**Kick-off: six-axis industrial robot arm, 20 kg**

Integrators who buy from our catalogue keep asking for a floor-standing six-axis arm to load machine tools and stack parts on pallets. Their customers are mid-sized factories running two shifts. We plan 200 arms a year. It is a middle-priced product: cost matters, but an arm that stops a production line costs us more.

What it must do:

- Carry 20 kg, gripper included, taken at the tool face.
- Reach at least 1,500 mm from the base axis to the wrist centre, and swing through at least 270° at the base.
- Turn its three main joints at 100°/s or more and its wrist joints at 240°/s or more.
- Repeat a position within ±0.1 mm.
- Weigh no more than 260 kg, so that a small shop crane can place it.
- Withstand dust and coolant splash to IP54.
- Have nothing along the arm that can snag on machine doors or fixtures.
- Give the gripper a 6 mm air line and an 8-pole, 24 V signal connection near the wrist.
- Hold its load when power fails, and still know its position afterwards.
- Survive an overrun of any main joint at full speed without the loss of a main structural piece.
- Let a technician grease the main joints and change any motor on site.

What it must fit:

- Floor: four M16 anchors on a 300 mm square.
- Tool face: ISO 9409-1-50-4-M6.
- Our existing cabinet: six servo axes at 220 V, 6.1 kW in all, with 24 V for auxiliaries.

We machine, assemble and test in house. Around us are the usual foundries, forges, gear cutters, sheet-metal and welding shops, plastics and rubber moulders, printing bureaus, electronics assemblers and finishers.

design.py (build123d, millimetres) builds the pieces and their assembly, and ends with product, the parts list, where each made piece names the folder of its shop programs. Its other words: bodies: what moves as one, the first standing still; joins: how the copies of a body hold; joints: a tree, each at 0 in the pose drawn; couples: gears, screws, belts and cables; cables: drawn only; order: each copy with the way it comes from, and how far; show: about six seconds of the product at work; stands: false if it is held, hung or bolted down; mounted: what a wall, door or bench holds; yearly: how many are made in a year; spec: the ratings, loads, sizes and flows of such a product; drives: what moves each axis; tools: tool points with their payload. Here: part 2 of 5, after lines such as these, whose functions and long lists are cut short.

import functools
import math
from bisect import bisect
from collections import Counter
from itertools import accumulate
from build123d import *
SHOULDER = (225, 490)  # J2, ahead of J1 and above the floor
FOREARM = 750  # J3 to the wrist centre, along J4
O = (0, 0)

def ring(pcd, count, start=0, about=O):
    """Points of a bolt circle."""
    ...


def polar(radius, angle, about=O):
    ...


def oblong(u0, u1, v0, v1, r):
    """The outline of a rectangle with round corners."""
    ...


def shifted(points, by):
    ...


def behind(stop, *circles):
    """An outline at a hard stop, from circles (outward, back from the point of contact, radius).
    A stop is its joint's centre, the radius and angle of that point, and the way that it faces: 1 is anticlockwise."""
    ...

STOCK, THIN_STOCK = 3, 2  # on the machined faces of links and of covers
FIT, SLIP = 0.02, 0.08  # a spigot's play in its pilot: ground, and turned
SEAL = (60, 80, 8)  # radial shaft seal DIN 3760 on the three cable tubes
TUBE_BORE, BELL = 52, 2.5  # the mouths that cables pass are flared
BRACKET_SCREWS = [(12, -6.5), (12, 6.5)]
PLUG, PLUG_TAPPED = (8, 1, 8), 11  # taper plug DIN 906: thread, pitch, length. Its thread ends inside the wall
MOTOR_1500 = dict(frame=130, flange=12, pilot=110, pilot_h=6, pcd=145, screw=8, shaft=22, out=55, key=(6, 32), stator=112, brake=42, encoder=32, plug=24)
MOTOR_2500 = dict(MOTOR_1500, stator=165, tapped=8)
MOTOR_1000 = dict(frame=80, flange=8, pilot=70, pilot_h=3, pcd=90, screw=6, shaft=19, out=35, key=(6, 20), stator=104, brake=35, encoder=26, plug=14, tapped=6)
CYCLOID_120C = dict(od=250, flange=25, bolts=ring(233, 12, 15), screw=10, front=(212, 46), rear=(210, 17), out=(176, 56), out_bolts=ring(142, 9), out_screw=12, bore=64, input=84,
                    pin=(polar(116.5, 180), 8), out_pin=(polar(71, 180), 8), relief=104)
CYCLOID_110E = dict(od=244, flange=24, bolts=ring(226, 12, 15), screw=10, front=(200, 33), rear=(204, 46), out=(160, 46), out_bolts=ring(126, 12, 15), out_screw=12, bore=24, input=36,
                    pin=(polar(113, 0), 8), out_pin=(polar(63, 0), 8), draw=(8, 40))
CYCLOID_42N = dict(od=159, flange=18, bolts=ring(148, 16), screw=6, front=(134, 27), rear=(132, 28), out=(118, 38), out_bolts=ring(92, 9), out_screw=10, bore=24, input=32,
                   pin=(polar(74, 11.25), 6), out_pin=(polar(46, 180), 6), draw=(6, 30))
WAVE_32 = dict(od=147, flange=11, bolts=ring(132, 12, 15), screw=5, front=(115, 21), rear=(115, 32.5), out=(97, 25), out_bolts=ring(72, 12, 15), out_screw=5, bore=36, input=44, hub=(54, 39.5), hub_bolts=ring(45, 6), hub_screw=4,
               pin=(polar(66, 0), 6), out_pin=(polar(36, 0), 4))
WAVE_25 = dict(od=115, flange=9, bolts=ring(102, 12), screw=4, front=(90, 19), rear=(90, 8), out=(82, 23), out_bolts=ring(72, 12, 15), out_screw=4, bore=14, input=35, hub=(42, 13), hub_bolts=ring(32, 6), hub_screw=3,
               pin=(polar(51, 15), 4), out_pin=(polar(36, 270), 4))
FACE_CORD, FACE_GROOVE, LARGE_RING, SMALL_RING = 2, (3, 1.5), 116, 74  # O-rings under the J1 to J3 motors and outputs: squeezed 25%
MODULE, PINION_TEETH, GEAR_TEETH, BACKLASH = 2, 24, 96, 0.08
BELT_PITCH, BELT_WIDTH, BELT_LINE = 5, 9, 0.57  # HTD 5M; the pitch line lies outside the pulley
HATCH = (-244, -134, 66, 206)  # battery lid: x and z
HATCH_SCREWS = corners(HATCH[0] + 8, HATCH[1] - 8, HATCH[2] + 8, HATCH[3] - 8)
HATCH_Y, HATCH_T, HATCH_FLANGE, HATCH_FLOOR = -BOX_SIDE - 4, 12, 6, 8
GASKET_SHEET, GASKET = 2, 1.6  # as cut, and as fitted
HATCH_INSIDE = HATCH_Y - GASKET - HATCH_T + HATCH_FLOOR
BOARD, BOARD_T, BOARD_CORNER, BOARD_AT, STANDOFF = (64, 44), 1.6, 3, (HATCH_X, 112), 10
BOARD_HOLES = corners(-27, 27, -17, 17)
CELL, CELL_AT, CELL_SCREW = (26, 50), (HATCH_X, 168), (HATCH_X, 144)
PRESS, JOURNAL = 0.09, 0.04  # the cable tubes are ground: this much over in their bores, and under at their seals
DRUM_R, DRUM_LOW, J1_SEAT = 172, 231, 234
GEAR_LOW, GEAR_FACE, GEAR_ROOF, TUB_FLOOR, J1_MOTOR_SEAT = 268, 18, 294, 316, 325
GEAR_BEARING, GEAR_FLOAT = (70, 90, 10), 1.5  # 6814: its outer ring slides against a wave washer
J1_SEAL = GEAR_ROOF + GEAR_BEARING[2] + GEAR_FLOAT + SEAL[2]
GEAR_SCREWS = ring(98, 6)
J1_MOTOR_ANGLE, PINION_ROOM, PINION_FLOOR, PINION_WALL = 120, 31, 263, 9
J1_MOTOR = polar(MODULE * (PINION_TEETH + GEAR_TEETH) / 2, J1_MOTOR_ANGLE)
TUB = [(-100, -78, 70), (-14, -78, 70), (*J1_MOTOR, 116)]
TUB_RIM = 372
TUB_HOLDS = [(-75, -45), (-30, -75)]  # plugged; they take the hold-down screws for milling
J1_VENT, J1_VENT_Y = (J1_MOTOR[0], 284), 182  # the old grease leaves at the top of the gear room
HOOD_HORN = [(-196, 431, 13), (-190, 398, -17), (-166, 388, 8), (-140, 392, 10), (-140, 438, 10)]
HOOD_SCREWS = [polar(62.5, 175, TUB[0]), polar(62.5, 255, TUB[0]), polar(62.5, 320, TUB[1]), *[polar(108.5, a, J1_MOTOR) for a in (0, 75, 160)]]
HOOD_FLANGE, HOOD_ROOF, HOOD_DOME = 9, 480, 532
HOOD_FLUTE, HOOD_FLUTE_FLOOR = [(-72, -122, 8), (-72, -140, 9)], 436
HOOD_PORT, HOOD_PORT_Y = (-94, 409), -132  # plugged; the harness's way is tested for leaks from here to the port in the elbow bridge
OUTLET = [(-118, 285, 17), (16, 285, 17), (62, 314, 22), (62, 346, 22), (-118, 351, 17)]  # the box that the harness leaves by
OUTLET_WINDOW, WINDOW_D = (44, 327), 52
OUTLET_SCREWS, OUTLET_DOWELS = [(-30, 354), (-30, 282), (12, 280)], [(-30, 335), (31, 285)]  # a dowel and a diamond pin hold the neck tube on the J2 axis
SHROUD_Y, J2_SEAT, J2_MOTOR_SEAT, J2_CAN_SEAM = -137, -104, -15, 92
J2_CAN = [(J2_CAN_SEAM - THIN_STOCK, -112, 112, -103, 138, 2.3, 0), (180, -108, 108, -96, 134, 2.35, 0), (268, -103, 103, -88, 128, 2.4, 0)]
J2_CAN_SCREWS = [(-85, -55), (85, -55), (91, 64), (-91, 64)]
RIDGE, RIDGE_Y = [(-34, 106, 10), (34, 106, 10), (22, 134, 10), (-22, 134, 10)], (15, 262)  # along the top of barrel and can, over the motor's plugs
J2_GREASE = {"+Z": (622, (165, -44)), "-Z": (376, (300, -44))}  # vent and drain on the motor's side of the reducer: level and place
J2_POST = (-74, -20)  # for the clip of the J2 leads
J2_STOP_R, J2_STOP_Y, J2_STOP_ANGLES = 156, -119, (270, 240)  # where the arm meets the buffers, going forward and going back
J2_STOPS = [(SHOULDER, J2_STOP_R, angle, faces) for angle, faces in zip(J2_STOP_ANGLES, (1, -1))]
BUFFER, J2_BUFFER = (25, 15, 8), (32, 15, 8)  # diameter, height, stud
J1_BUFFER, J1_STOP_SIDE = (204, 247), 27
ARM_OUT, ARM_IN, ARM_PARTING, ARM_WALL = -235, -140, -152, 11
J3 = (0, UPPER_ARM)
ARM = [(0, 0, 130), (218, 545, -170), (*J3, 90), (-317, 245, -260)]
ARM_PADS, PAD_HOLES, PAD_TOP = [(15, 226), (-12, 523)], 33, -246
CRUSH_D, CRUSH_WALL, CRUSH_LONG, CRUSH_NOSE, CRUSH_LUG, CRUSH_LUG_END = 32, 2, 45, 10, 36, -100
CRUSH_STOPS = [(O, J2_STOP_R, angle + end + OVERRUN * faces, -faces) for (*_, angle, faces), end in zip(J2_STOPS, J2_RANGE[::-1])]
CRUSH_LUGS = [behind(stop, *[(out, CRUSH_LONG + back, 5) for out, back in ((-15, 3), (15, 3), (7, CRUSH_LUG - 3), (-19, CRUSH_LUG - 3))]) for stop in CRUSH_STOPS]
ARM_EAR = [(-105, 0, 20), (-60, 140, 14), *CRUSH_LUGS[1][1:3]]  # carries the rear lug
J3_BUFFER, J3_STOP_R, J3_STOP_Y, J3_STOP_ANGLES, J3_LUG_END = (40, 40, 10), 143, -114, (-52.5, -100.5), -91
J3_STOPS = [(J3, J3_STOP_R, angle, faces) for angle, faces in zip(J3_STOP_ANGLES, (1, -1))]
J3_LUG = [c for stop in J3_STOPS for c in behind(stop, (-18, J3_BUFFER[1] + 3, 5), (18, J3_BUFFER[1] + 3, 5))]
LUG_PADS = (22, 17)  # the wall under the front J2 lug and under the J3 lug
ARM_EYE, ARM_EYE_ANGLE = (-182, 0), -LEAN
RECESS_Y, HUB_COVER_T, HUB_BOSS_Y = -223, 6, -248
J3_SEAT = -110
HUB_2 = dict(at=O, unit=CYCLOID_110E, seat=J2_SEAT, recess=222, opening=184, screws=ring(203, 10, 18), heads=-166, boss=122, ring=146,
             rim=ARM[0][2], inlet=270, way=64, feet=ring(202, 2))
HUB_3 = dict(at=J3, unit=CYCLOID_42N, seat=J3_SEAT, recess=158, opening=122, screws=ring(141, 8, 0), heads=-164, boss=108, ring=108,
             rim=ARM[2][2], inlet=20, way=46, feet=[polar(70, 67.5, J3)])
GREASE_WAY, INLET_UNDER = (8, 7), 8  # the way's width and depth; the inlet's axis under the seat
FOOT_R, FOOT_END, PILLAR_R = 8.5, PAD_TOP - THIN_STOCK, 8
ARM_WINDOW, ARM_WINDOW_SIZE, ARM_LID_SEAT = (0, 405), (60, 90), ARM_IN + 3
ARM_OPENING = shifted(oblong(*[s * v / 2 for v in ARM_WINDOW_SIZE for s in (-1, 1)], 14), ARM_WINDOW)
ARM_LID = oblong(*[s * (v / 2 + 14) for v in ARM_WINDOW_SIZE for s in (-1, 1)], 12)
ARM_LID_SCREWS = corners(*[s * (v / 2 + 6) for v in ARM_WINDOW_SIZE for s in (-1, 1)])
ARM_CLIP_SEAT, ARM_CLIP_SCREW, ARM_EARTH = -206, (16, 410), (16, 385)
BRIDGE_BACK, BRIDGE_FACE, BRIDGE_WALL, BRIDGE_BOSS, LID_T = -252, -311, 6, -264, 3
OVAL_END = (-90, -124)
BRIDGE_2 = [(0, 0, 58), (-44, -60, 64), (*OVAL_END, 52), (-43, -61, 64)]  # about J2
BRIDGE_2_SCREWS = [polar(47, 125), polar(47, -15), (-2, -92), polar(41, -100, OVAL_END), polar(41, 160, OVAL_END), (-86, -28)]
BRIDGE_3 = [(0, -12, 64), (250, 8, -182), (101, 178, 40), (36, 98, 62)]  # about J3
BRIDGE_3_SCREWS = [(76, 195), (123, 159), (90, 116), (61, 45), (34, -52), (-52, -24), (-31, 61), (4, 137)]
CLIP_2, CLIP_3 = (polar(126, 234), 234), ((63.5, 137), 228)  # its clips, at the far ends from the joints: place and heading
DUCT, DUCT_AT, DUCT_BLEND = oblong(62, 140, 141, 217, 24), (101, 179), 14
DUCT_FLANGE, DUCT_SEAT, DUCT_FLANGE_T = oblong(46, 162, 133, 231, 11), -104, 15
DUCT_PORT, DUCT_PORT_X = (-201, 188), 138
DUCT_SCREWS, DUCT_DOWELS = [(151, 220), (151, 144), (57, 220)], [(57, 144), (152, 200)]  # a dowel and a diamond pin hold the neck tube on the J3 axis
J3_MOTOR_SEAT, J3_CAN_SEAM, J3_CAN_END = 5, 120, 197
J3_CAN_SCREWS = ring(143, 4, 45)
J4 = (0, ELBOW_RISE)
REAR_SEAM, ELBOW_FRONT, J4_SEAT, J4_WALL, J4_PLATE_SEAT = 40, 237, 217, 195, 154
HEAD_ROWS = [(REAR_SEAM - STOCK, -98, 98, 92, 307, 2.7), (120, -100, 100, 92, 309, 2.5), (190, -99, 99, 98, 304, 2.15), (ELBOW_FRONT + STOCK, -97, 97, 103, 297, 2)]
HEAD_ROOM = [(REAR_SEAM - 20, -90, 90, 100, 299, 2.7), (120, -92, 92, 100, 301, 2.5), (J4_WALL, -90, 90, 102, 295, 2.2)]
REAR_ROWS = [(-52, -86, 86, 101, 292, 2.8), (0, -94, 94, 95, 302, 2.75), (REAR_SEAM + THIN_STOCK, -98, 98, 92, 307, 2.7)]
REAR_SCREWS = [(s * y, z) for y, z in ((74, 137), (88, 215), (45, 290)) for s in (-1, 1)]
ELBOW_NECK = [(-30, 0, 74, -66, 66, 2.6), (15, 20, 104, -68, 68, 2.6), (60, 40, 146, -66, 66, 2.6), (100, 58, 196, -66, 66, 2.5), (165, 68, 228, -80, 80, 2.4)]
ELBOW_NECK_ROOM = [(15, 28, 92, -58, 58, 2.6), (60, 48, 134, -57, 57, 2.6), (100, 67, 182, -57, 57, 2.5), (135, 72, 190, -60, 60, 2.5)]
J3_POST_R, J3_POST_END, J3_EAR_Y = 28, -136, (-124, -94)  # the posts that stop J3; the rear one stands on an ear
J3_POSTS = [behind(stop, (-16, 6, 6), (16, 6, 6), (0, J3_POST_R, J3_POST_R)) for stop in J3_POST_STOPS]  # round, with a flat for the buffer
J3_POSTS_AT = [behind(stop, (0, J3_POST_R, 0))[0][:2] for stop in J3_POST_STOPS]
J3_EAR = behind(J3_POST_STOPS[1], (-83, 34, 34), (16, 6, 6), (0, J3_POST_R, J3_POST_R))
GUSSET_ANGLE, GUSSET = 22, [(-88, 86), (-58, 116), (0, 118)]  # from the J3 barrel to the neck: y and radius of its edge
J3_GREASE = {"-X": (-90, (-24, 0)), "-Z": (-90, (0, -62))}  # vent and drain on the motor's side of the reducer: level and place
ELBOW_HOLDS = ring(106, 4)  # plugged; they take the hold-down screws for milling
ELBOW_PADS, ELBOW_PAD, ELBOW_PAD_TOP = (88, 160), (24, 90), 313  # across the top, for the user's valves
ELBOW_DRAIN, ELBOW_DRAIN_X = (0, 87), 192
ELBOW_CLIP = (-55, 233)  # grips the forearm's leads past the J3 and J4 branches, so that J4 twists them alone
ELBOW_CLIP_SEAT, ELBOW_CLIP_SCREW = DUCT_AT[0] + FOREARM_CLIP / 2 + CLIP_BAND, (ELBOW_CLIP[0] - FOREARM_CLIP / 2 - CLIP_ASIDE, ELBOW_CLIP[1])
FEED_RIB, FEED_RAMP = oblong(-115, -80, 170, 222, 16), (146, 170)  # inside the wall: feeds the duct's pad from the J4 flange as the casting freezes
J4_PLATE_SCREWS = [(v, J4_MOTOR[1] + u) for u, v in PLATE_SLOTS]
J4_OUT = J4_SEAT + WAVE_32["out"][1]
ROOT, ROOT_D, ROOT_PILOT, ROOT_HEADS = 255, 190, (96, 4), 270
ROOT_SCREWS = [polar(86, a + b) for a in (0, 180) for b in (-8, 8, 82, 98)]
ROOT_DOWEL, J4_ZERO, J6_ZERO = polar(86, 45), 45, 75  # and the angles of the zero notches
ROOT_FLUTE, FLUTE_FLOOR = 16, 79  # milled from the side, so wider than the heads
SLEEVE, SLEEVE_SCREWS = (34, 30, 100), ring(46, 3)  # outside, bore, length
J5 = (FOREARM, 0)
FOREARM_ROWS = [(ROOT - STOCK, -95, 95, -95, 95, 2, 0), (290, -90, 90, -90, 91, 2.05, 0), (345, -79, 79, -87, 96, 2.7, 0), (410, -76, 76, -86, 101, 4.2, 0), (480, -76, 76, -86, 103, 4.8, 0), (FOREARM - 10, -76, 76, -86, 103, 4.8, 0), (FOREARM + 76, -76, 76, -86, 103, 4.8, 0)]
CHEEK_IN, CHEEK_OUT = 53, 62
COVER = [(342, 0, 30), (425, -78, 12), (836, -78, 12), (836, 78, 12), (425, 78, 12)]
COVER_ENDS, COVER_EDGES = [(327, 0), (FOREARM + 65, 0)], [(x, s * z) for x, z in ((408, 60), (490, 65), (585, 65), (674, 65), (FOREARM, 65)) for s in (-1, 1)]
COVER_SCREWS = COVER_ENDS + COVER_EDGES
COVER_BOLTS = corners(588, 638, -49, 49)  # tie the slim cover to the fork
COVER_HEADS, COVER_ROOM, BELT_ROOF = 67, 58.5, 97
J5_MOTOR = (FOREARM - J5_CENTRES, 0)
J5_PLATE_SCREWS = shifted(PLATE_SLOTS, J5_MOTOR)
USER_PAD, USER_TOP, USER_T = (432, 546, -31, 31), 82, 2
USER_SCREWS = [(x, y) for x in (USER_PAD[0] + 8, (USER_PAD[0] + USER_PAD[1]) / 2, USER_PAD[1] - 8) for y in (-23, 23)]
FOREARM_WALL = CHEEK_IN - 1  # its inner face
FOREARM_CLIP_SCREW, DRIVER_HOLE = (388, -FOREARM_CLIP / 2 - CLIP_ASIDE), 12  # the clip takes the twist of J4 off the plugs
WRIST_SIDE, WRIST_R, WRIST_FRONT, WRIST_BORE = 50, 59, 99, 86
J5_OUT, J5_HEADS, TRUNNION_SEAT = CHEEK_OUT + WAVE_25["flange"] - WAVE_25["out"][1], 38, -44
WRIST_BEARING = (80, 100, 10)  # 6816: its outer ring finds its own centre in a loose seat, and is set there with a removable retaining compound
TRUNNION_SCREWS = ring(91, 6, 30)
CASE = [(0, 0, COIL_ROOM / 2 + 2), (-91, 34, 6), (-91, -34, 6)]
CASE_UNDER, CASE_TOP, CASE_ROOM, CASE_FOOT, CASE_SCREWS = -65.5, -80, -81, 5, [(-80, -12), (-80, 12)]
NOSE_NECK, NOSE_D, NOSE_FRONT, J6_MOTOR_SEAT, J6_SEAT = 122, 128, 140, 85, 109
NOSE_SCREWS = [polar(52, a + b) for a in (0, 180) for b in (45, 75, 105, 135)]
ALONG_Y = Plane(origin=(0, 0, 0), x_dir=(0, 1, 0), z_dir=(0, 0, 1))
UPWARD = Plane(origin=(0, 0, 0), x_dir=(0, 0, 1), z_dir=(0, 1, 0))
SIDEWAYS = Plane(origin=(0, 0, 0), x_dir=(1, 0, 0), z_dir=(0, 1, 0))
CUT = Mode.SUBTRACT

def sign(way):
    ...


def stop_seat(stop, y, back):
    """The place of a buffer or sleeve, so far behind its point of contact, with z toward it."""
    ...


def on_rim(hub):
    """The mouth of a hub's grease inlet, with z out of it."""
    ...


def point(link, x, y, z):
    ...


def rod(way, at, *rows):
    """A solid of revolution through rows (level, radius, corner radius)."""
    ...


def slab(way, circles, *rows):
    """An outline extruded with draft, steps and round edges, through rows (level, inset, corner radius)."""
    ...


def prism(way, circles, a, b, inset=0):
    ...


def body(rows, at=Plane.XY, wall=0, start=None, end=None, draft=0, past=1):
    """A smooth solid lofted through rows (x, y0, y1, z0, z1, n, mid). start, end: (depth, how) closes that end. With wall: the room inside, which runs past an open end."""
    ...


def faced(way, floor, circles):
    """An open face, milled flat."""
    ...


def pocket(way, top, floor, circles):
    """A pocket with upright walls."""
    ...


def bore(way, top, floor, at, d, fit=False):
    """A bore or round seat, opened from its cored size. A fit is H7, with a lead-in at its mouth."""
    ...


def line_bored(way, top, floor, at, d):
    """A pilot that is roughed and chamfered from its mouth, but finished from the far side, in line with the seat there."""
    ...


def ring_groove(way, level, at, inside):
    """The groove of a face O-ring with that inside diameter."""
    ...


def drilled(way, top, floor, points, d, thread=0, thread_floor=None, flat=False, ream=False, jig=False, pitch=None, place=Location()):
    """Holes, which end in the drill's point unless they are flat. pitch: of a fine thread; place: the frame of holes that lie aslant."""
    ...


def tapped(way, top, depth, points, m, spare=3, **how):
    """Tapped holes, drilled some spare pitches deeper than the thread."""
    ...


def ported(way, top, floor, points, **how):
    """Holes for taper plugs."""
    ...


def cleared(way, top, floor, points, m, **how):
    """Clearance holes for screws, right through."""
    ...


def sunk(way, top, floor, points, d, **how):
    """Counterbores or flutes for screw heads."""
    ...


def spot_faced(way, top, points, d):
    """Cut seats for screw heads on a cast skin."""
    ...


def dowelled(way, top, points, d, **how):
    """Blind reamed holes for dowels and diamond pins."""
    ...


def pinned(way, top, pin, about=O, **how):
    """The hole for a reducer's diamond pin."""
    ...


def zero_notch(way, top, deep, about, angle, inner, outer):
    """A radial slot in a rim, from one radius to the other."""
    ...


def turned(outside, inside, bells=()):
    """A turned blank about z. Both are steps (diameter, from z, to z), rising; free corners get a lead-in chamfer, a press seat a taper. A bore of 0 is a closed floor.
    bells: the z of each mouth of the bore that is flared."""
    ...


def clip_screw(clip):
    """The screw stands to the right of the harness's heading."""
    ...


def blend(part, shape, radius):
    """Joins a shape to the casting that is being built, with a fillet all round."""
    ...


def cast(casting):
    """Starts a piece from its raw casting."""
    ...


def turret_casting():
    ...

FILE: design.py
def make_turret():
    raw, j1, j2 = turret_casting(), CYCLOID_120C, CYCLOID_110E
    with BuildPart() as turret:
        cast(raw)
        # J1 side
        bore("-Z", DRUM_LOW, J1_SEAT, O, j1["od"] + 4)
        bore("-Z", J1_SEAT, J1_SEAT + 19, O, j1["rear"][0], fit=True)
        bore("-Z", GEAR_ROOF - STOCK, GEAR_ROOF, O, 126)  # over the heads of the gear's screws
        bore("-Z", GEAR_ROOF, J1_SEAL - SEAL[2], O, GEAR_BEARING[1] + FIT / 2, fit=True)
        bore("-Z", J1_SEAL - SEAL[2], J1_SEAL, O, SEAL[1], fit=True)
        tapped("-Z", J1_SEAT, 22.5, j1["bolts"], 10, spare=1.6)
        pinned("-Z", J1_SEAT, j1["pin"])
        zero_notch("-Z", DRUM_LOW, 4, O, 90, DRUM_R - 14, DRUM_R + 2)
        faced("+Z", TUB_RIM, TUB)
        bore("+Z", J1_MOTOR_SEAT + STOCK, J1_MOTOR_SEAT, J1_MOTOR, 178)
        bore("+Z", J1_MOTOR_SEAT, TUB_FLOOR - 2, J1_MOTOR, MOTOR_1500["pilot"], fit=True)
        ring_groove("+Z", J1_MOTOR_SEAT, J1_MOTOR, LARGE_RING)
        tapped("+Z", J1_MOTOR_SEAT, 16, motor_bolts(MOTOR_1500, J1_MOTOR, J1_MOTOR_ANGLE), 8)
        tapped("+Z", TUB_RIM, 12, HOOD_SCREWS, 6, spare=2)
        tapped("+Z", J1_MOTOR_SEAT, 6.5, [tuple(point(AT_TURRET_BRACKET, *p, 0))[:2] for p in BRACKET_SCREWS], 5, spare=1.6)
        tapped("+Z", TUB_FLOOR, 6.5, [tuple(point(AT_TRUNK_BRACKET, *p, 0))[:2] for p in BRACKET_SCREWS], 5, jig=True)
        ported("+Z", TUB_FLOOR, GEAR_ROOF - 1, TUB_HOLDS)
        ported("+Y", J1_VENT_Y, J1_MOTOR[1] + PINION_ROOM - 2, [J1_VENT])
        # J2 side
        faced("-Y", BRIDGE_BACK, OUTLET)
        tapped("-Y", BRIDGE_BACK, 11, OUTLET_SCREWS, 6, spare=1.6)
        dowelled("-Y", BRIDGE_BACK, OUTLET_DOWELS, 6)
        bore("-Y", SHROUD_Y, J2_SEAT, SHOULDER, j2["od"] + 2)
        bore("-Y", J2_SEAT, J2_SEAT + j2["rear"][1] + 2, SHOULDER, j2["rear"][0], fit=True)
        tapped("-Y", J2_SEAT, 23.5, shifted(j2["bolts"], SHOULDER), 10)
        pinned("-Y", J2_SEAT, j2["pin"], SHOULDER)
        zero_notch("-Y", SHROUD_Y, 4, SHOULDER, 270, 120, 139)
        faced("+Y", J2_CAN_SEAM, shifted([(0, 10, 130)], SHOULDER))
        bore("+Y", J2_MOTOR_SEAT + STOCK, J2_MOTOR_SEAT, SHOULDER, 176)
        line_bored("+Y", J2_MOTOR_SEAT, J2_MOTOR_SEAT - 20, SHOULDER, MOTOR_2500["pilot"])
        ring_groove("+Y", J2_MOTOR_SEAT, SHOULDER, LARGE_RING)
        tapped("+Y", J2_MOTOR_SEAT, 15, motor_bolts(MOTOR_2500, SHOULDER), 8, spare=1.6)
        tapped("+Y", J2_MOTOR_SEAT, 8, shifted([J2_POST], SHOULDER), 5)
        tapped("+Y", J2_CAN_SEAM, 13, shifted(J2_CAN_SCREWS, SHOULDER), 6)
        for way, (level, at) in J2_GREASE.items():
            ported(way, level, level - sign(way) * 52, [at])
        # buffers
        for stop in J2_STOPS:
            tapped("+Z", 0, 13, [O], J2_BUFFER[2], jig=True, place=stop_seat(stop, J2_STOP_Y, J2_BUFFER[1]))
        tapped("-Y", -J1_STOP_SIDE, 2 * J1_STOP_SIDE + 3, [J1_BUFFER], BUFFER[2], jig=True)
    return turret.part


@functools.cache
def hood_casting():
    low = TUB_RIM - THIN_STOCK
    with BuildPart() as outside:
        add(slab("Z", TUB, (low, 0), (TUB_RIM + HOOD_FLANGE, 0.4, 2), (TUB_RIM + HOOD_FLANGE, 15), (HOOD_ROOF, 18, 42)))
        blend(outside, rod("Z", J1_MOTOR, (HOOD_ROOF - 60, 98.5), (HOOD_DOME, 95, 28)), 10)
        add(slab("Y", HOOD_HORN, (-112, 0, 4), (-88, 0, 4)))
        add(slab("Z", HOOD_FLUTE, (HOOD_FLUTE_FLOOR, 0, 2), (HOOD_ROOF + 1, -1)), mode=CUT)
    with BuildPart() as room:
        add(slab("Z", TUB, (low - 1, 20), (HOOD_ROOF - 5, 23, 37)))
        add(rod("Z", J1_MOTOR, (HOOD_ROOF - 60, 93.5), (HOOD_DOME - 5, 90, 23)))
        add(slab("Z", HOOD_FLUTE, (HOOD_FLUTE_FLOOR - 5, -5, 4), (HOOD_ROOF + 1, -6)), mode=CUT)
        add(rod("Y", HOOD_PORT, (HOOD_PORT_Y, 10), (HOOD_PORT_Y + 13, 8, 2)), mode=CUT)
    return outside.part, room.part


def make_hood():
    raw = hood_casting()
    with BuildPart() as hood:
        cast(raw)
        faced("-Z", TUB_RIM, TUB)
        cleared("-Z", TUB_RIM, TUB_RIM + HOOD_FLANGE, HOOD_SCREWS, 6)
        spot_faced("+Z", TUB_RIM + HOOD_FLANGE, HOOD_SCREWS, 11)
        ported("-Y", HOOD_PORT_Y, HOOD_PORT_Y + 14, [HOOD_PORT])
    return hood.part


def fluted(outside, room, way, points, seat_level, open_level, end_level, d):
    """A cover with flutes down to its screw heads, and a rib behind each."""
    s, taper = sign(way), 0.02 * abs(end_level - seat_level)
    middle = [sum(v) / len(v) for v in zip(*points)]
    slots = [[(*p, d / 2), (*polar(15, math.degrees(math.atan2(p[1] - middle[1], p[0] - middle[0])), p), d / 2 + 1)] for p in points]
    with BuildPart() as shell:
        add(outside)
        add([slab(way, slot, (seat_level + s * THIN_STOCK, 0), (end_level + s, -taper)) for slot in slots], mode=CUT)
    with BuildPart() as hollow:
        add(room)
        add([slab(way, slot, (open_level - 3 * s, -4), (end_level + s, -5.5 - taper)) for slot in slots], mode=CUT)
    return shell.part, hollow.part


@functools.cache
def shoulder_can_casting():
    ends = dict(at=ALONG_Y, end=(20, "flat"))
    outside = body(J2_CAN, **ends) + slab("Y", RIDGE, (J2_CAN[0][0], 0), (RIDGE_Y[1], 3.2, 5))
    room = body(J2_CAN, wall=5, **ends) + slab("Y", RIDGE, (J2_CAN[0][0] - 1, 5), (RIDGE_Y[1] - 5, 8.2))
    return fluted(outside, room, "+Y", J2_CAN_SCREWS, J2_CAN_SEAM + 12, J2_CAN[0][0], J2_CAN[-1][0], 15)


def make_shoulder_can():
    raw = shoulder_can_casting()
    with BuildPart() as can:
        cast(raw)
        faced("-Y", J2_CAN_SEAM, [(0, 10, 130)])
        cleared("-Y", J2_CAN_SEAM, J2_CAN_SEAM + 14, J2_CAN_SCREWS, 6)
        sunk("+Y", J2_CAN_SEAM + 14, J2_CAN_SEAM + 12, J2_CAN_SCREWS, 14)
    return can.part


@functools.cache
def upper_arm_casting():
    with BuildPart() as outside:
        add(slab("Y", ARM, (ARM_OUT, 1.6, 15), (ARM_PARTING, 0), (ARM_IN, 0.3, 6)))
        blend(outside, [slab("Y", [(x - PAD_HOLES, z, 15), (x + PAD_HOLES, z, 15)], (PAD_TOP - THIN_STOCK, 1), (ARM_OUT + 8, -1)) for x, z in ARM_PADS], 3)
        add([slab("Y", lug, (ARM_IN - 6, -0.8), (CRUSH_LUG_END, 0, 3)) for lug in CRUSH_LUGS])
        add(slab("Y", J3_LUG, (ARM_PARTING - 12, -0.8, 4), (ARM_PARTING, -1.2), (J3_LUG_END, 0, 3)))
        add([rod("Y", p, (FOOT_END, FOOT_R), (RECESS_Y, FOOT_R + 0.5)) for hub in (HUB_2, HUB_3) for p in hub["feet"]])
        add(slab("Y", ARM_EAR, (ARM_PARTING - 24, -1, 3), (ARM_PARTING, -2), (ARM_IN - 2, -1.5)))
        add(slab("Y", shifted(ARM_LID, ARM_WINDOW), (ARM_IN - 3, -1.5), (ARM_LID_SEAT + THIN_STOCK, -1)))
    with BuildPart() as room:
        add(slab("Y", ARM, (ARM_OUT + ARM_WALL, ARM_WALL + 1, 7), (ARM_IN - ARM_WALL, ARM_WALL + 1, 7)))
        for hub in (HUB_2, HUB_3):
            pilot = hub["unit"]["out"][0] / 2
            add(rod("Y", hub["at"], (ARM_OUT, hub["recess"] / 2 + 22), (RECESS_Y + 17, hub["recess"] / 2 + 2)), mode=CUT)  # rim for the cover's screws
            add(rod("Y", hub["at"], (hub["heads"] - STOCK, pilot - 1), (ARM_IN, pilot + 30)), mode=CUT)  # seat for the reducer
            rough, face = hub["recess"] / 2 - STOCK, hub["seat"] - hub["unit"]["out"][1]
            add(rod("Y", hub["at"], (ARM_OUT - 1, rough), (RECESS_Y - STOCK, rough), (RECESS_Y - STOCK, hub["opening"] / 2), (-195, hub["opening"] / 2), (-195, 22), (hub["heads"] + 4.5, 20, 3)))
            add(rod("Y", hub["at"], (face - 4.5, 20, 3), (face + STOCK, 22), (face + STOCK, pilot - STOCK), (ARM_IN + 1, pilot - STOCK)))
            add(on_rim(hub) * rod("Z", O, (pilot - hub["rim"], 9.5), (-3, 9.5)), mode=CUT)  # rib for the grease inlet
            # each foot stands under a pillar, so that its screw bends nothing; the feet go when the recess is bored
            add([rod("Y", p, (FOOT_END, FOOT_R), (RECESS_Y, FOOT_R + 0.5), (RECESS_Y + 6, PILLAR_R), (ARM_IN - 3, PILLAR_R)) for p in hub["feet"]], mode=CUT)
        add(rod("X", ARM_EYE, (98, 13), (125, 18)).rotate(Axis.Y, -ARM_EYE_ANGLE), mode=CUT)
        add([slab("Y", lug, (ARM_IN - thick, -14, 6), (ARM_IN - 2, -24)) for lug, thick in zip((CRUSH_LUGS[0], J3_LUG), LUG_PADS)], mode=CUT)
        add(slab("Y", [(*p, 8) for p in (ARM_CLIP_SCREW, ARM_EARTH)], (ARM_OUT + 5, -2), (ARM_CLIP_SEAT + THIN_STOCK, 0)), mode=CUT)
        add(prism("Y", ARM_OPENING, ARM_IN - ARM_WALL - 1, ARM_LID_SEAT + THIN_STOCK + 1))
    return outside.part, room.part


def held_by(hub):
    """Two holes of the bolt circle start as pilots, which take the hold-down screws while the feet are milled away."""
    bolts = shifted(hub["unit"]["out_bolts"], hub["at"])
    return [bolts[0], bolts[len(bolts) // 2]]


def make_upper_arm():
    raw = upper_arm_casting()
    with BuildPart() as arm:
        cast(raw)
        for hub in (HUB_2, HUB_3):
            at, unit = hub["at"], hub["unit"]
            face = hub["seat"] - unit["out"][1]
            drilled("-Y", FOOT_END, -190, hub["feet"], PLUG[0] - PLUG[1], jig=True)  # for the hold-down screws, then plugged
            ported("+Y", ARM_IN, -192, hub["feet"])
            bore("+Y", ARM_IN, face, at, unit["out"][0], fit=True)
            ring_groove("+Y", face, at, hub["ring"])
            # new grease goes in here and through the reducer, to the vent on the motor's side
            pocket("+Y", face, face - GREASE_WAY[1], [(*polar(r, hub["inlet"], at), GREASE_WAY[0] / 2) for r in (16, hub["way"])])
            ported("+Z", 0, hub["way"] - hub["rim"], [O], place=on_rim(hub))
            pinned("+Y", face, unit["out_pin"], at, flat=True)
            cleared("+Y", face, hub["heads"] - STOCK, [p for p in shifted(unit["out_bolts"], at) if p not in held_by(hub)], unit["out_screw"])
            cleared("+Y", face, hub["heads"] - STOCK, held_by(hub), 6)
            cleared("+Y", face, hub["heads"] - STOCK, held_by(hub), unit["out_screw"], jig=True)
            bore("-Y", FOOT_END, ARM_OUT - 0.1, at, hub["recess"] + 2)  # takes the feet away
            bore("-Y", ARM_OUT, RECESS_Y, at, hub["recess"], fit=True)
            bore("-Y", hub["heads"] - STOCK, hub["heads"], at, unit["out"][0] - 4)
            tapped("-Y", RECESS_Y, 11.5, shifted(hub["screws"], at), 5)
        zero_notch("+Y", ARM_IN, 6, O, 270, ARM[0][2] - 6, ARM[0][2] + 3)
        zero_notch("+Y", ARM_IN, 6, J3, 90, ARM[2][2] - 6, ARM[2][2] + 3)
        faced("+Y", ARM_LID_SEAT, shifted(ARM_LID, ARM_WINDOW))
        tapped("+Y", ARM_LID_SEAT, 8.5, shifted(ARM_LID_SCREWS, ARM_WINDOW), 5)
        pocket("+Y", ARM_CLIP_SEAT + THIN_STOCK, ARM_CLIP_SEAT, [(*p, 11) for p in (ARM_CLIP_SCREW, ARM_EARTH)])
        tapped("+Y", ARM_CLIP_SEAT, 9, [ARM_CLIP_SCREW, ARM_EARTH], 5)
        for x, z in ARM_PADS:  # for the user's dress pack
            faced("-Y", PAD_TOP, [(x - PAD_HOLES, z, 16), (x + PAD_HOLES, z, 16)])
        tapped("-Y", PAD_TOP, 13, [(x + s * PAD_HOLES, z) for x, z in ARM_PADS for s in (-1, 1)], 8)
        tapped("+X", ARM[0][2], 20, [ARM_EYE], 12, jig=True, place=Rot(0, -ARM_EYE_ANGLE, 0))  # for a lifting eye
        drilled("+X", ARM[0][2], ARM[0][2] - 2, [ARM_EYE], 18, jig=True, place=Rot(0, -ARM_EYE_ANGLE, 0))
        for stop in CRUSH_STOPS:
            for near in (CRUSH_LONG - 24, CRUSH_LONG + CRUSH_LUG):
                pocket("+Y", CRUSH_LUG_END, ARM_IN + 3, behind(stop, *oblong(-36, 32, near, near + 24, 11)))
            cleared("+Z", 0, -CRUSH_LUG, [O], 8, jig=True, place=stop_seat(stop, J2_STOP_Y, CRUSH_LONG))
        for stop in J3_STOPS:
            pocket("+Y", J3_LUG_END, ARM_IN + 3, behind(stop, *oblong(-36, 36, J3_BUFFER[1] - 24, J3_BUFFER[1], 11)))
            tapped("+Z", 0, 16, [O], J3_BUFFER[2], spare=1.6, jig=True, place=stop_seat(stop, J3_STOP_Y, J3_BUFFER[1]))
    return arm.part


def bridge_outside(circles):
    return slab("Y", circles, (BRIDGE_FACE - THIN_STOCK, 0), (BRIDGE_BACK + THIN_STOCK, -1.3))


def bridge_room(circles, clip, *ways):
    """The channel for the harness and the ways that lead on from it, with a rim for the lid's screws and bosses for the neck tube and the clip."""
    channel = slab("Y", circles, (BRIDGE_FACE - THIN_STOCK - 1, 17), (BRIDGE_FACE + 13, 17), (BRIDGE_FACE + 24, BRIDGE_WALL), (BRIDGE_BACK - BRIDGE_WALL, BRIDGE_WALL, 4))
    channel = channel.fuse(*ways) - rod("Y", clip_screw(clip), (BRIDGE_BOSS - THIN_STOCK, 7), (BRIDGE_BACK, 9))
    return channel - rod("Y", O, (BRIDGE_BOSS, 37), (BRIDGE_BACK, 42)) + rod("Y", O, (BRIDGE_BOSS - 5, SEAL[0] / 2 - STOCK), (BRIDGE_BACK + THIN_STOCK + 1, SEAL[0] / 2 - STOCK))


def clip_seat(clip):
    sunk("-Y", BRIDGE_BOSS - THIN_STOCK, BRIDGE_BOSS, [clip_screw(clip)], 16)
    tapped("-Y", BRIDGE_BOSS, 7.5, [clip_screw(clip)], 5)


TAIL_END = (OUTLET_WINDOW[0] - SHOULDER[0], OUTLET_WINDOW[1] - SHOULDER[1])
TAIL = [(*TAIL_END, 35), (*OVAL_END, 42)]
TAIL_SCREWS = shifted(OUTLET_SCREWS, (-SHOULDER[0], -SHOULDER[1]))
TAIL_FLANGE = [(*TAIL_SCREWS[0], 12), (*TAIL_SCREWS[1], 12), (*TAIL_SCREWS[2], 11), (*TAIL_END, 38)]


@functools.cache
def shoulder_bridge_casting():
    back = BRIDGE_BACK + THIN_STOCK
    room = bridge_room(BRIDGE_2, CLIP_2, slab("Y", TAIL, (BRIDGE_FACE + 15, 7, 4), (BRIDGE_BACK - BRIDGE_WALL - 1, 7, 3)), rod("Y", TAIL_END, (BRIDGE_BOSS - 5, WINDOW_D / 2), (back + 1, WINDOW_D / 2)))
    with BuildPart() as outside:
        add(bridge_outside(BRIDGE_2))
        blend(outside, slab("Y", TAIL, (BRIDGE_FACE + 9, 1, 9), (back, 0)), 4)
        add(slab("Y", TAIL_FLANGE, (BRIDGE_BOSS, 0.5, 2), (back, 0)))
    return outside.part, room


def make_shoulder_bridge():
    raw = shoulder_bridge_casting()
    with BuildPart() as bridge:
        cast(raw)
        faced("+Y", BRIDGE_BACK, [(0, 0, 60), (*TAIL_SCREWS[0], 20), (*TAIL_SCREWS[1], 20), (*OVAL_END, 72)])
        bore("+Y", BRIDGE_BACK, BRIDGE_BOSS - 1, O, SEAL[0], fit=True)
        cleared("+Y", BRIDGE_BACK, BRIDGE_BOSS, TAIL_SCREWS, 6)
        dowelled("+Y", BRIDGE_BACK, shifted(OUTLET_DOWELS, (-SHOULDER[0], -SHOULDER[1])), 6)
        faced("-Y", BRIDGE_FACE, BRIDGE_2)
        tapped("-Y", BRIDGE_FACE, 10.5, BRIDGE_2_SCREWS, 5)
        spot_faced("-Y", BRIDGE_BOSS, TAIL_SCREWS, 11)
        clip_seat(CLIP_2)
    return bridge.part


@functools.cache
def elbow_bridge_casting():
    back = BRIDGE_BACK + THIN_STOCK
    room = bridge_room(BRIDGE_3, CLIP_3, prism("Y", DUCT, BRIDGE_FACE + 26, DUCT_SEAT + THIN_STOCK + 1, 8.5) - rod("X", DUCT_PORT, (DUCT_PORT_X - 13, 8, 2), (DUCT_PORT_X, 10)))
    with BuildPart() as outside:
        add(bridge_outside(BRIDGE_3))
        add(slab("Y", DUCT, (BRIDGE_FACE + 14, 2.5, 8), (DUCT_SEAT - 5, 1)))
        add(slab("Y", DUCT, (back - 2, -DUCT_BLEND), (back + 0.5, -DUCT_BLEND), (back + 0.5, 1.5, DUCT_BLEND), (back + 40, 2.5)) & prism("Y", BRIDGE_3, back - 3, back + 41, -0.5))
        blend(outside, slab("Y", DUCT_FLANGE, (DUCT_SEAT - DUCT_FLANGE_T, 0, 3), (DUCT_SEAT + THIN_STOCK, 0)), 3)
    return outside.part, room


def make_elbow_bridge():
    raw = elbow_bridge_casting()
    with BuildPart() as bridge:
        cast(raw)
        faced("+Y", DUCT_SEAT, DUCT_FLANGE)
        cleared("+Y", DUCT_SEAT, DUCT_SEAT - DUCT_FLANGE_T, DUCT_SCREWS, 6)
        dowelled("+Y", DUCT_SEAT, DUCT_DOWELS, 6)
        bore("+Y", BRIDGE_BACK + THIN_STOCK, BRIDGE_BACK, O, HUB_3["boss"] + 6)
        bore("+Y", BRIDGE_BACK, BRIDGE_BOSS - 1, O, SEAL[0], fit=True)
        faced("-Y", BRIDGE_FACE, BRIDGE_3)
        tapped("-Y", BRIDGE_FACE, 10.5, BRIDGE_3_SCREWS, 5)
        spot_faced("-Y", DUCT_SEAT - DUCT_FLANGE_T, DUCT_SCREWS, 14)  # wide enough for a cutter that reaches past the bridge
        clip_seat(CLIP_3)
        ported("+X", DUCT_PORT_X, DUCT_PORT_X - 14, [DUCT_PORT])
    return bridge.part

@functools.cache
def elbow_casting():
    head, head_room = body(HEAD_ROWS), body(HEAD_ROOM)
    neck, neck_room = body(ELBOW_NECK, UPWARD), body(ELBOW_NECK_ROOM, UPWARD)
    with BuildPart() as outside:
        add(head)
        blend(outside, neck, 6)
        blend(outside, rod("Y", O, (SHROUD_Y, 90, 2), (-98, 90), (-94, 87), (0, 86), (J3_CAN_SEAM + STOCK, 82)), 10)
        add(slab("Y", DUCT_FLANGE, (DUCT_SEAT - STOCK, 0), (-60, -1)))
        add(slab("Y", J3_POSTS[0], (J3_POST_END, 0, 3), (-45, -2)))
        add(slab("Y", [(*polar(r, GUSSET_ANGLE), 8) for r in (80, 130)], (-92, 1), (-10, -1)) & rod("Y", O, *GUSSET))
        add(rod("X", ELBOW_DRAIN, (160, 10), (ELBOW_DRAIN_X, 9, 2)))
        add(slab("Y", J3_EAR, (J3_EAR_Y[0], 1, 3), (J3_EAR_Y[1] - 4, 1, 3)))
        add(slab("Y", J3_POSTS[1], (J3_POST_END, 0, 3), (J3_EAR_Y[1], -1, 3)))
        add([rod(way, at, (level + 12, 11), (level, 10, 1.5)) for way, (level, at) in J3_GREASE.items()])
        wide, long = [v / 2 for v in ELBOW_PAD]
        add([slab("Y", oblong(x - wide, x + wide, ELBOW_PAD_TOP - 28, ELBOW_PAD_TOP, 5), (-long, 0.9, 3), (0, 0), (long, 0.9, 3)) for x in ELBOW_PADS])
    with BuildPart() as room:
        add(head_room)
        add(neck_room)
        add(rod("Y", O, (-100, 78), (J3_MOTOR_SEAT + STOCK + 1, 77)), mode=CUT)
        add([rod("X", p, (0, 8.5), (66, 8.5), (80, 2)) for p in REAR_SCREWS], mode=CUT)
        add(slab("X", [(*ELBOW_CLIP_SCREW, 7.5), (-92, ELBOW_CLIP[1], 9)], (ELBOW_CLIP_SEAT - THIN_STOCK, 0), (ELBOW_CLIP_SEAT + 15, 0, 3)), mode=CUT)
        add([prism("X", [(y, J4_PLATE_SCREWS[0][1], 9), (y, J4_PLATE_SCREWS[2][1], 9)], J4_PLATE_SEAT - STOCK, J4_WALL + 5) for y, _ in J4_PLATE_SCREWS[:2]], mode=CUT)
        add(slab("X", FEED_RIB, (FEED_RAMP[0], 14), (FEED_RAMP[1], 0), (J4_WALL + 5, 0)), mode=CUT)
        add(rod("Y", O, (J3_MOTOR_SEAT + STOCK, 77, 5), (85, 75), (100, 63), (J3_CAN_SEAM + STOCK + 1, 63)))
        rear = CYCLOID_42N["rear"][0] / 2 - STOCK
        add(rod("Y", O, (SHROUD_Y - 1, 77.5), (J3_SEAT - STOCK, 77.5), (J3_SEAT - STOCK, rear), (-82, rear), (-68, 73), (-10, 72, 6), (-10, 32), (20, 32)))
        add([rod("Y", p, (-16, 7.5, 2), (-8, 8.5)) for p in motor_bolts(MOTOR_1000)], mode=CUT)  # keep the motor's screws out of the grease
        rear = WAVE_32["rear"][0] / 2 - STOCK
        add(rod("X", J4, (J4_WALL - 5, rear), (J4_SEAT + STOCK, rear), (J4_SEAT + STOCK, 72), (ELBOW_FRONT + STOCK + 1, 72)))
        add(rod("Y", DUCT_AT, (DUCT_SEAT - STOCK - 1, 29), (-70, 29)))
        add(rod("Y", J3_POSTS_AT[0], (J3_POST_END + 12, 18, 6), (-40, 20.5)))
    return outside.part, room.part


def make_elbow():
    raw, j3, j4 = elbow_casting(), CYCLOID_42N, WAVE_32
    with BuildPart() as elbow:
        cast(raw)
        ported("+Y", J3_MOTOR_SEAT + STOCK, -11, ELBOW_HOLDS)
        # J3 motor side
        faced("+Y", J3_CAN_SEAM, [(0, 0, 83)])
        pocket("+Y", J3_MOTOR_SEAT + STOCK, J3_MOTOR_SEAT, oblong(-43, 43, -43, 43, 11))
        line_bored("+Y", J3_MOTOR_SEAT, -11, O, MOTOR_1000["pilot"])
        ring_groove("+Y", J3_MOTOR_SEAT, O, SMALL_RING)
        tapped("+Y", J3_MOTOR_SEAT, 12, motor_bolts(MOTOR_1000), 6)
        tapped("+Y", J3_CAN_SEAM, 14, J3_CAN_SCREWS, 6)
        # J3 reducer side
        bore("-Y", SHROUD_Y, J3_SEAT, O, j3["od"] + 2)
        bore("-Y", J3_SEAT, J3_SEAT + j3["rear"][1] + 4, O, j3["rear"][0], fit=True)
        tapped("-Y", J3_SEAT, 14, j3["bolts"], 6)
        pinned("-Y", J3_SEAT, j3["pin"])
        zero_notch("-Y", SHROUD_Y, 4, O, 90, 78, 93)
        pocket("-Y", DUCT_SEAT - STOCK, DUCT_SEAT, oblong(43, 165, 130, 234, 12))
        tapped("-Y", DUCT_SEAT, 16, DUCT_SCREWS, 6, spare=1.6)
        dowelled("-Y", DUCT_SEAT, DUCT_DOWELS, 6)
        for way, (level, at) in J3_GREASE.items():
            ported(way, level, level + 22, [at])
        tapped("+Z", ELBOW_PAD_TOP - 0.6, 8.5, [(x, y) for x in ELBOW_PADS for y in (-30, 30)], 6, spare=2, jig=True)  # where the draft has lowered the pads
        ported("+X", ELBOW_DRAIN_X, ELBOW_DRAIN_X - 40, [ELBOW_DRAIN])
        # J4 front and rear
        faced("+X", ELBOW_FRONT, [(*J4, 98)])
        bore("+X", ELBOW_FRONT, J4_SEAT, J4, j4["od"] + 2)
        bore("+X", J4_SEAT, J4_SEAT - j4["rear"][1] - 1.5, J4, j4["rear"][0], fit=True)
        tapped("+X", J4_SEAT, 12, shifted(j4["bolts"], J4), 5, spare=14)  # drilled through, to hold it for its last set-up
        pinned("+X", J4_SEAT, j4["pin"], J4)
        zero_notch("+X", ELBOW_FRONT, 4, J4, J4_ZERO, 92, 101)
        faced("-X", REAR_SEAM, oblong(-91, 91, 99, 300, 72))
        for y, _ in J4_PLATE_SCREWS[:2]:
            pocket("-X", J4_PLATE_SEAT - STOCK, J4_PLATE_SEAT, [(y, J4_PLATE_SCREWS[0][1], 11), (y, J4_PLATE_SCREWS[2][1], 11)])
        tapped("-X", J4_PLATE_SEAT, 12, J4_PLATE_SCREWS, 5)
        tapped("-X", REAR_SEAM, 12, REAR_SCREWS, 5)
        sunk("-X", ELBOW_CLIP_SEAT - THIN_STOCK, ELBOW_CLIP_SEAT, [ELBOW_CLIP_SCREW], 18)
        tapped("-X", ELBOW_CLIP_SEAT, 7.5, [ELBOW_CLIP_SCREW], 5)
    return elbow.part


@functools.cache
def elbow_can_casting():
    low = J3_CAN_SEAM - THIN_STOCK
    return fluted(rod("Y", O, (low, 82), (J3_CAN_END, 78, 16)), rod("Y", O, (low - 1, 77), (J3_CAN_END - 5, 73, 11)), "+Y", J3_CAN_SCREWS, J3_CAN_SEAM + 10, low, J3_CAN_END, 15)


def make_elbow_can():
    raw = elbow_can_casting()
    with BuildPart() as can:
        cast(raw)
        faced("-Y", J3_CAN_SEAM, [(0, 0, 83)])
        cleared("-Y", J3_CAN_SEAM, J3_CAN_SEAM + 12, J3_CAN_SCREWS, 6)
        sunk("+Y", J3_CAN_SEAM + 12, J3_CAN_SEAM + 10, J3_CAN_SCREWS, 14)
    return can.part


@functools.cache
def rear_cover_casting():
    end = dict(start=(28, "flat"))
    return fluted(body(REAR_ROWS, **end), body(REAR_ROWS, wall=5, **end), "-X", REAR_SCREWS, REAR_SEAM - 10, REAR_ROWS[-1][0], REAR_ROWS[0][0], 12)


def make_rear_cover():
    raw = rear_cover_casting()
    with BuildPart() as cover:
        cast(raw)
        faced("+X", REAR_SEAM, oblong(-100, 100, 91, 309, 60))
        cleared("+X", REAR_SEAM, REAR_SEAM - 12, REAR_SCREWS, 5)
        sunk("-X", REAR_SEAM - 12, REAR_SEAM - 10, REAR_SCREWS, 11)
    return cover.part


@functools.cache
def forearm_skin():
    return body(FOREARM_ROWS, SIDEWAYS, end=(76, "barrel"), draft=1.5)


FORK = [(FOREARM - 110, 0, -30), (FOREARM - 116, -100, 6), (FOREARM + 90, -100, 6), (FOREARM + 90, 100, 6), (FOREARM - 116, 100, 6)]  # the gap between the cheeks


@functools.cache
def forearm_casting():
    skin = forearm_skin()
    with BuildPart() as outside:
        add(skin)
        add([slab("Y", COVER, (s * (CHEEK_OUT + THIN_STOCK), 2), (s * 110, 0.6)) for s in (-1, 1)], mode=CUT)
        blend(outside, slab("Z", oblong(*USER_PAD, 8), (60, -2), (USER_TOP + THIN_STOCK, -1)), 3)
        add(prism("Y", FORK, -CHEEK_IN, CHEEK_IN), mode=CUT)
    with BuildPart() as room:
        add(slab("Y", [(298, -44, 22), (FOREARM - 146, -45, 22), (FOREARM - 111, 0, 23), (FOREARM - 146, 45, 22), (298, 44, 22)], (-FOREARM_WALL, 0, 16), (FOREARM_WALL, 0, 16)))
        add(rod("X", O, (ROOT - STOCK - 1, 45), (ROOT_HEADS, 45), (ROOT_HEADS, 72, 6), (301, 70, 10)))
        add(prism("Y", oblong(J5_MOTOR[0] - 42, J5_MOTOR[0] + 33, -34, 34, 8), 0, 70))  # for the J5 motor
        add(prism("Y", oblong(400, 550, -34, 34, 26), 0, 70))
        add(prism("Y", oblong(400, J5_MOTOR[0] + 33, -35, 35, 12), -70, 0))
        add(prism("Z", oblong(USER_PAD[0] + 16, USER_PAD[1] - 16, -15, 15, 8), 50, USER_TOP + STOCK))
        add(rod("Y", J5, (-70, 42), (70, 42)))
    return outside.part, room.part


def make_forearm():
    raw = forearm_casting()
    with BuildPart() as forearm:
        cast(raw)
        for way in ("-Y", "+Y"):
            s = sign(way)
            pocket(way, s * 104, s * CHEEK_OUT, [(x, z, r + 0.4) for x, z, r in COVER])
            tapped(way, s * CHEEK_OUT, 12, COVER_SCREWS, 4)
        bore("-Y", -CHEEK_OUT, 1 - CHEEK_IN, J5, WRIST_BEARING[1] + SLIP, fit=True)
        tapped("-Y", -CHEEK_OUT, 18, COVER_BOLTS, 6)
        tapped("-Y", -CHEEK_OUT, CHEEK_OUT - CHEEK_IN + 2, shifted(CASE_SCREWS, J5), 4)
        line_bored("+Y", CHEEK_OUT, CHEEK_IN - 1, J5, WAVE_25["front"][0])
        pinned("+Y", CHEEK_OUT, WAVE_25["pin"], J5)
        zero_notch("+Y", CHEEK_OUT, CHEEK_OUT - CHEEK_IN + 1, J5, 0, 76, 84)
        tapped("+Y", CHEEK_OUT, 11, shifted(WAVE_25["bolts"], J5), 4)
        tapped("+Y", CHEEK_OUT, 16, J5_PLATE_SCREWS, 5)
        tapped("+Y", CHEEK_OUT, CHEEK_OUT - FOREARM_WALL + 2, [FOREARM_CLIP_SCREW], 5)
        drilled("-Y", -CHEEK_OUT, 1 - FOREARM_WALL, [FOREARM_CLIP_SCREW], DRIVER_HOLE)
        faced("-X", ROOT, [(0, 0, 96)])
        bore("-X", ROOT, ROOT + ROOT_PILOT[1] + 1, O, ROOT_PILOT[0], fit=True)
        cleared("-X", ROOT, ROOT_HEADS + 4, ROOT_SCREWS, 6)
        dowelled("-X", ROOT, [ROOT_DOWEL], 6)
        for y, z in ROOT_SCREWS:
            way, across, end = ("+Y" if y > 0 else "-Y", z, 325) if abs(y) > abs(z) else ("+Z" if z > 0 else "-Z", y, 352)
            pocket(way, sign(way) * 98, sign(way) * FLUTE_FLOOR, oblong(ROOT_HEADS, end, across - ROOT_FLUTE / 2, across + ROOT_FLUTE / 2, 3))
        faced("+Z", USER_TOP, oblong(*USER_PAD, 8))
        tapped("+Z", USER_TOP, 8, USER_SCREWS, 4)
    return forearm.part


@functools.cache
def side_cover_casting(s):
    """s: -1 the slim cover over the cables, 1 the deep one over the belt."""
    skin, low = forearm_skin(), CHEEK_OUT - THIN_STOCK
    hollow = [(420 if s > 0 else 385, 0, 36), (480, -28, 30), (*J5, COVER_ROOM), (480, 28, 30)]
    rows = [(low - 1, THIN_STOCK - 0.3), (72, THIN_STOCK), (BELT_ROOF - THIN_STOCK, 14, 4)] if s > 0 else [(low - 1, 0), (68, 0.5), (80.5, 14, 4)]
    with BuildPart() as outside:
        add(skin)
        add(slab("Y", COVER, (s * low, 0), (110, 1.2) if s > 0 else (FOREARM_ROWS[-1][3] + 0.2, 0.6)), mode=Mode.INTERSECT)  # the slim one has a land to lie on
    with BuildPart() as room:
        add(slab("Y", hollow, *[(s * row[0], *row[1:]) for row in rows]))
        if s < 0:
            add([rod("Y", p, (2 - low, 9), (-90, 10)) for p in COVER_BOLTS], mode=CUT)
        else:
            add(slab("Y", [(364, 0, 24), (420, 0, 40)], (low - 1, 0), (88, 4, 6)))
    return outside.part, room.part


def side_cover(s):
    raw, inner, outer = side_cover_casting(s), "+Y" if s < 0 else "-Y", "-Y" if s < 0 else "+Y"
    side = FOREARM_ROWS[-1][3 if s < 0 else 4]
    with BuildPart() as cover:
        cast(raw)
        faced(inner, s * CHEEK_OUT, oblong(310, 834, -74, 74, 20))
        cleared(inner, s * CHEEK_OUT, s * (COVER_HEADS + 2), COVER_SCREWS, 4)
        sunk(outer, side, s * COVER_HEADS, COVER_ENDS, 8)
        for x, z in COVER_EDGES:
            pocket(outer, side, s * COVER_HEADS, [(x, z, 4.5), (x, z + math.copysign(10, z), 4.5)])
        if s < 0:
            cleared(inner, -CHEEK_OUT, -75, COVER_BOLTS, 6)
            sunk(outer, -87, -73, COVER_BOLTS, 11.5)
            pocket(inner, -CHEEK_OUT - 8, CASE_ROOM, shifted([(0, 0, CASE[0][2] + 1), (-87, 30, 11), (-87, -30, 11)], J5))  # round the J6 leads' case
        else:  # milled where it comes close: round the motor plate and the reducer, and over the pulleys
            pocket(inner, CHEEK_OUT, 76, [(J5_MOTOR[0] - 20, 30 - COVER_ROOM, 30), (*J5, COVER_ROOM), (J5_MOTOR[0] - 20, COVER_ROOM - 30, 30)])
            pocket(inner, BELT_ROOF - THIN_STOCK - 4, BELT_ROOF, [(*J5_MOTOR, 36), (*J5, 36)])
    return cover.part


def make_cable_cover():
    return side_cover(-1)


def make_belt_cover():
    return side_cover(1)


@functools.cache
def wrist_casting():
    side = WRIST_SIDE + THIN_STOCK
    with BuildPart() as outside:
        add(rod("X", O, (0, 54), (55, 55, 40), (82, NOSE_NECK / 2, 20), (WRIST_FRONT + THIN_STOCK, NOSE_NECK / 2)))
        add(prism("Y", oblong(-80, 120, -80, 80, 5), -side, side), mode=Mode.INTERSECT)
        add(rod("Y", O, (-side, WRIST_R - 1, 3), (0, WRIST_R + 0.5), (side, WRIST_R - 1, 3)))
    with BuildPart() as room:
        add(slab("Y", [(0, 0, 49), (50, 0, 40)], (-33, 0, 8), (J5_HEADS - THIN_STOCK, 0, 8)))
        add(rod("X", O, (52, 34), (62, WRIST_BORE / 2 - THIN_STOCK), (WRIST_FRONT + STOCK, WRIST_BORE / 2 - THIN_STOCK)))
        add(prism("X", oblong(-39.5, -20, -18, 18, 5), 0, 70))  # lets the motor's plugs pass
        add(rod("Y", O, (-side - 1, 38.5), (0, 38.5), (0, 22), (side + 1, 22)))
    return outside.part, room.part


def make_wrist_body():
    raw, out = wrist_casting(), WAVE_25["out"][0]
    with BuildPart() as wrist:
        cast(raw)
        for way in ("+Y", "-Y"):
            faced(way, sign(way) * WRIST_SIDE, oblong(-58, 102, -58, 58, 20))
        bore("+Y", WRIST_SIDE, J5_OUT, O, out, fit=True)
        cleared("+Y", J5_OUT, J5_HEADS - THIN_STOCK, WAVE_25["out_bolts"], 4)
        pinned("+Y", J5_OUT, WAVE_25["out_pin"])
        zero_notch("+Y", WRIST_SIDE, 2, O, 0, 79, 90)
        bore("-Y", -WRIST_SIDE, TRUNNION_SEAT, O, 100)
        bore("-Y", TRUNNION_SEAT, -32, O, out, fit=True)
        bore("-Y", J5_HEADS - THIN_STOCK - 2, J5_HEADS, O, out - 1)
        tapped("-Y", TRUNNION_SEAT, 7, TRUNNION_SCREWS, 3)
        faced("+X", WRIST_FRONT, [(0, 0, 63)])
        bore("+X", WRIST_FRONT, 64, O, WRIST_BORE, fit=True)
        tapped("+X", WRIST_FRONT, 13, NOSE_SCREWS, 5)
    return wrist.part


@functools.cache
def hatch_casting():
    rim, face = oblong(*HATCH, 8), HATCH_Y - GASKET
    with BuildPart() as outside:
        add(slab("Y", rim, (face + THIN_STOCK, 0), (face - HATCH_FLANGE, 0.3, 1.5)))
        add(slab("Y", oblong(*HATCH, 26), (face, 13), (face - HATCH_T, 14, 4)))
    return outside.part, slab("Y", oblong(*HATCH, 26), (face + THIN_STOCK + 1, 18), (face - HATCH_T + HATCH_FLOOR, 19))


def make_battery_lid():
    raw, face = hatch_casting(), HATCH_Y - GASKET
    with BuildPart() as lid:
        cast(raw)
        faced("+Y", face, oblong(*HATCH, 8))
        cleared("+Y", face, face - HATCH_FLANGE, HATCH_SCREWS, 5)
        spot_faced("-Y", face - HATCH_FLANGE, HATCH_SCREWS, 10)
        tapped("+Y", HATCH_INSIDE, 5, shifted(BOARD_HOLES, BOARD_AT) + [CELL_SCREW], 3)
    return lid.part


def motor_bolts(motor, about=O, turn=0):
    return ring(motor["pcd"], 4, 45 + turn, about)


# ================================================================ turned pieces, each about its own z
CABLE_TUBE, NECK_TUBE = (4, 26, 166), (12, 14, 32)  # where each step ends


def make_cable_tube():
    """Keeps the J1 grease from the harness."""
    d, (shoulder, pressed, end) = SEAL[0], CABLE_TUBE
    with BuildPart() as tube:
        turned([(d + 6, 0, shoulder), (d + PRESS, shoulder, pressed), (d - JOURNAL, pressed, end)], [(TUBE_BORE, 0, end)], bells=(0, end))
    return tube.part


def make_neck_tube():
    """Leads the harness from a bridge into the upper arm."""
    d, (pressed, shoulder, end) = SEAL[0], NECK_TUBE
    with BuildPart() as tube:
        turned([(d + PRESS, 0, pressed), (d + 6, pressed, shoulder), (d - JOURNAL, shoulder, end)], [(TUBE_BORE, 0, end)], bells=(0, end))
    return tube.part


def hub_cover(hub):
    high = RECESS_Y - HUB_BOSS_Y
    lip = high - SEAL[2] - 0.5
    with BuildPart() as cover:
        turned([(hub["recess"] - 0.1, 0, HUB_COVER_T), (hub["boss"], HUB_COVER_T, high)], [(hub["boss"] - 16, 0, lip - 4), (SEAL[0] + 4, lip - 4, lip), (SEAL[1], lip, high)])
        cleared("+Z", HUB_COVER_T, 0, hub["screws"], 5)
    return cover.part


def make_shoulder_hub_cover():
    return hub_cover(HUB_2)


def make_elbow_hub_cover():
    return hub_cover(HUB_3)


def tooth_gaps(teeth, high):
    """The gaps of an involute spur gear with a tooth on +x."""
    pitch, base = MODULE * teeth / 2, MODULE * teeth / 2 * math.cos(math.radians(20))
    root, tip = pitch - 1.25 * MODULE, pitch + MODULE + 0.3
    involute = lambda r: math.degrees(math.tan(a := math.acos(base / r)) - a)
    half = lambda r: 90 / teeth + math.degrees(BACKLASH / 2 / pitch) + involute(r) - involute(pitch)
    low = max(root, base)
    left, right = [[Vector(*polar(r, 180 / teeth + s * half(r)), -1) for r in (low, (low + tip) / 2, tip)] for s in (-1, 1)]
    floor = [left[0], *([Vector(*polar(root, 180 / teeth + s * half(low)), -1) for s in (-1, 1)] if low > root else []), right[0]]
    edges = [Edge.make_three_point_arc(*left), Edge.make_three_point_arc(*right), Edge.make_line(left[2], right[2]), *map(Edge.make_line, floor, floor[1:])]
    gap = Solid.extrude(Face(Wire(edges)), (0, 0, high + 1))
    return [gap.rotate(Axis.Z, 360 * k / teeth) for k in range(teeth)]


GEAR_PILOT, GEAR_HUB, PINION_FACE, PINION_SCREW = (74, 4), GEAR_BEARING[0] + 0.01, GEAR_FACE + 2, 32


def make_centre_gear():
    """Turns the hollow input of the J1 reducer."""
    shoulder = GEAR_ROOF - GEAR_LOW
    with BuildPart() as gear:
        turned([(MODULE * (GEAR_TEETH + 2), 0, GEAR_FACE), (76, GEAR_FACE, shoulder), (GEAR_HUB, shoulder, shoulder + 9.5)], [(GEAR_PILOT[0], 0, GEAR_PILOT[1] + 0.5), (62, GEAR_PILOT[1] + 0.5, shoulder + 9.5)])
        cleared("+Z", GEAR_FACE, 0, GEAR_SCREWS, 6)
        add(tooth_gaps(GEAR_TEETH, GEAR_FACE + 1), mode=CUT)
    return gear.part


def keyway_top(motor):
    return motor["shaft"] / 2 + motor["key"][0] / 2 - 0.2


def keyway(motor, low, high):
    return Solid.make_box(keyway_top(motor), motor["key"][0], high - low, Plane((0, -motor["key"][0] / 2, low)))


def make_pinion():
    """On the J1 motor."""
    with BuildPart() as pinion:
        turned([(MODULE * (PINION_TEETH + 2), 0, PINION_FACE), (40, PINION_FACE, 50)], [(MOTOR_1500["shaft"], 0, 50)])
        add(keyway(MOTOR_1500, -1, 51), mode=CUT)
        drilled("+X", 20, 9, [(0, PINION_SCREW)], 4.2, 5, 11.5, jig=True)
        add(tooth_gaps(PINION_TEETH, PINION_FACE + 1), mode=CUT)
    return pinion.part


ROOT_FLANGE = J4_OUT - 3


def make_root_flange():
    """Between the J4 output and the forearm."""
    face = ROOT - ROOT_FLANGE
    top = face + ROOT_PILOT[1]
    with BuildPart() as flange:
        turned([(ROOT_D, 0, face), (ROOT_PILOT[0] - SLIP, face, top)], [(WAVE_32["out"][0], 0, J4_OUT - ROOT_FLANGE), (SLEEVE[0], J4_OUT - ROOT_FLANGE, top)])
        cleared("+Z", top, 3, WAVE_32["out_bolts"], 5)
        tapped("+Z", face, face + 2, ROOT_SCREWS, 6)
        tapped("+Z", top, 8, SLEEVE_SCREWS, 3)
        dowelled("+Z", face, [ROOT_DOWEL], 6)
        pinned("-Z", J4_OUT - ROOT_FLANGE, WAVE_32["out_pin"])
        zero_notch("-Z", 0, 4, O, J4_ZERO, ROOT_D / 2 - 2, ROOT_D / 2 + 6)
    return flange.part


def make_cable_sleeve():
    """Lines the spinning bore of the J4 reducer."""
    outside, inside, length = SLEEVE
    with BuildPart() as sleeve:
        turned([(outside - 0.2, 0, length - 3), (54, length - 3, length)], [(inside, 0, length)])
        cleared("+Z", length, length - 3, SLEEVE_SCREWS, 3)
    return sleeve.part


def pitch_radius(teeth):
    return teeth * BELT_PITCH / (2 * math.pi)
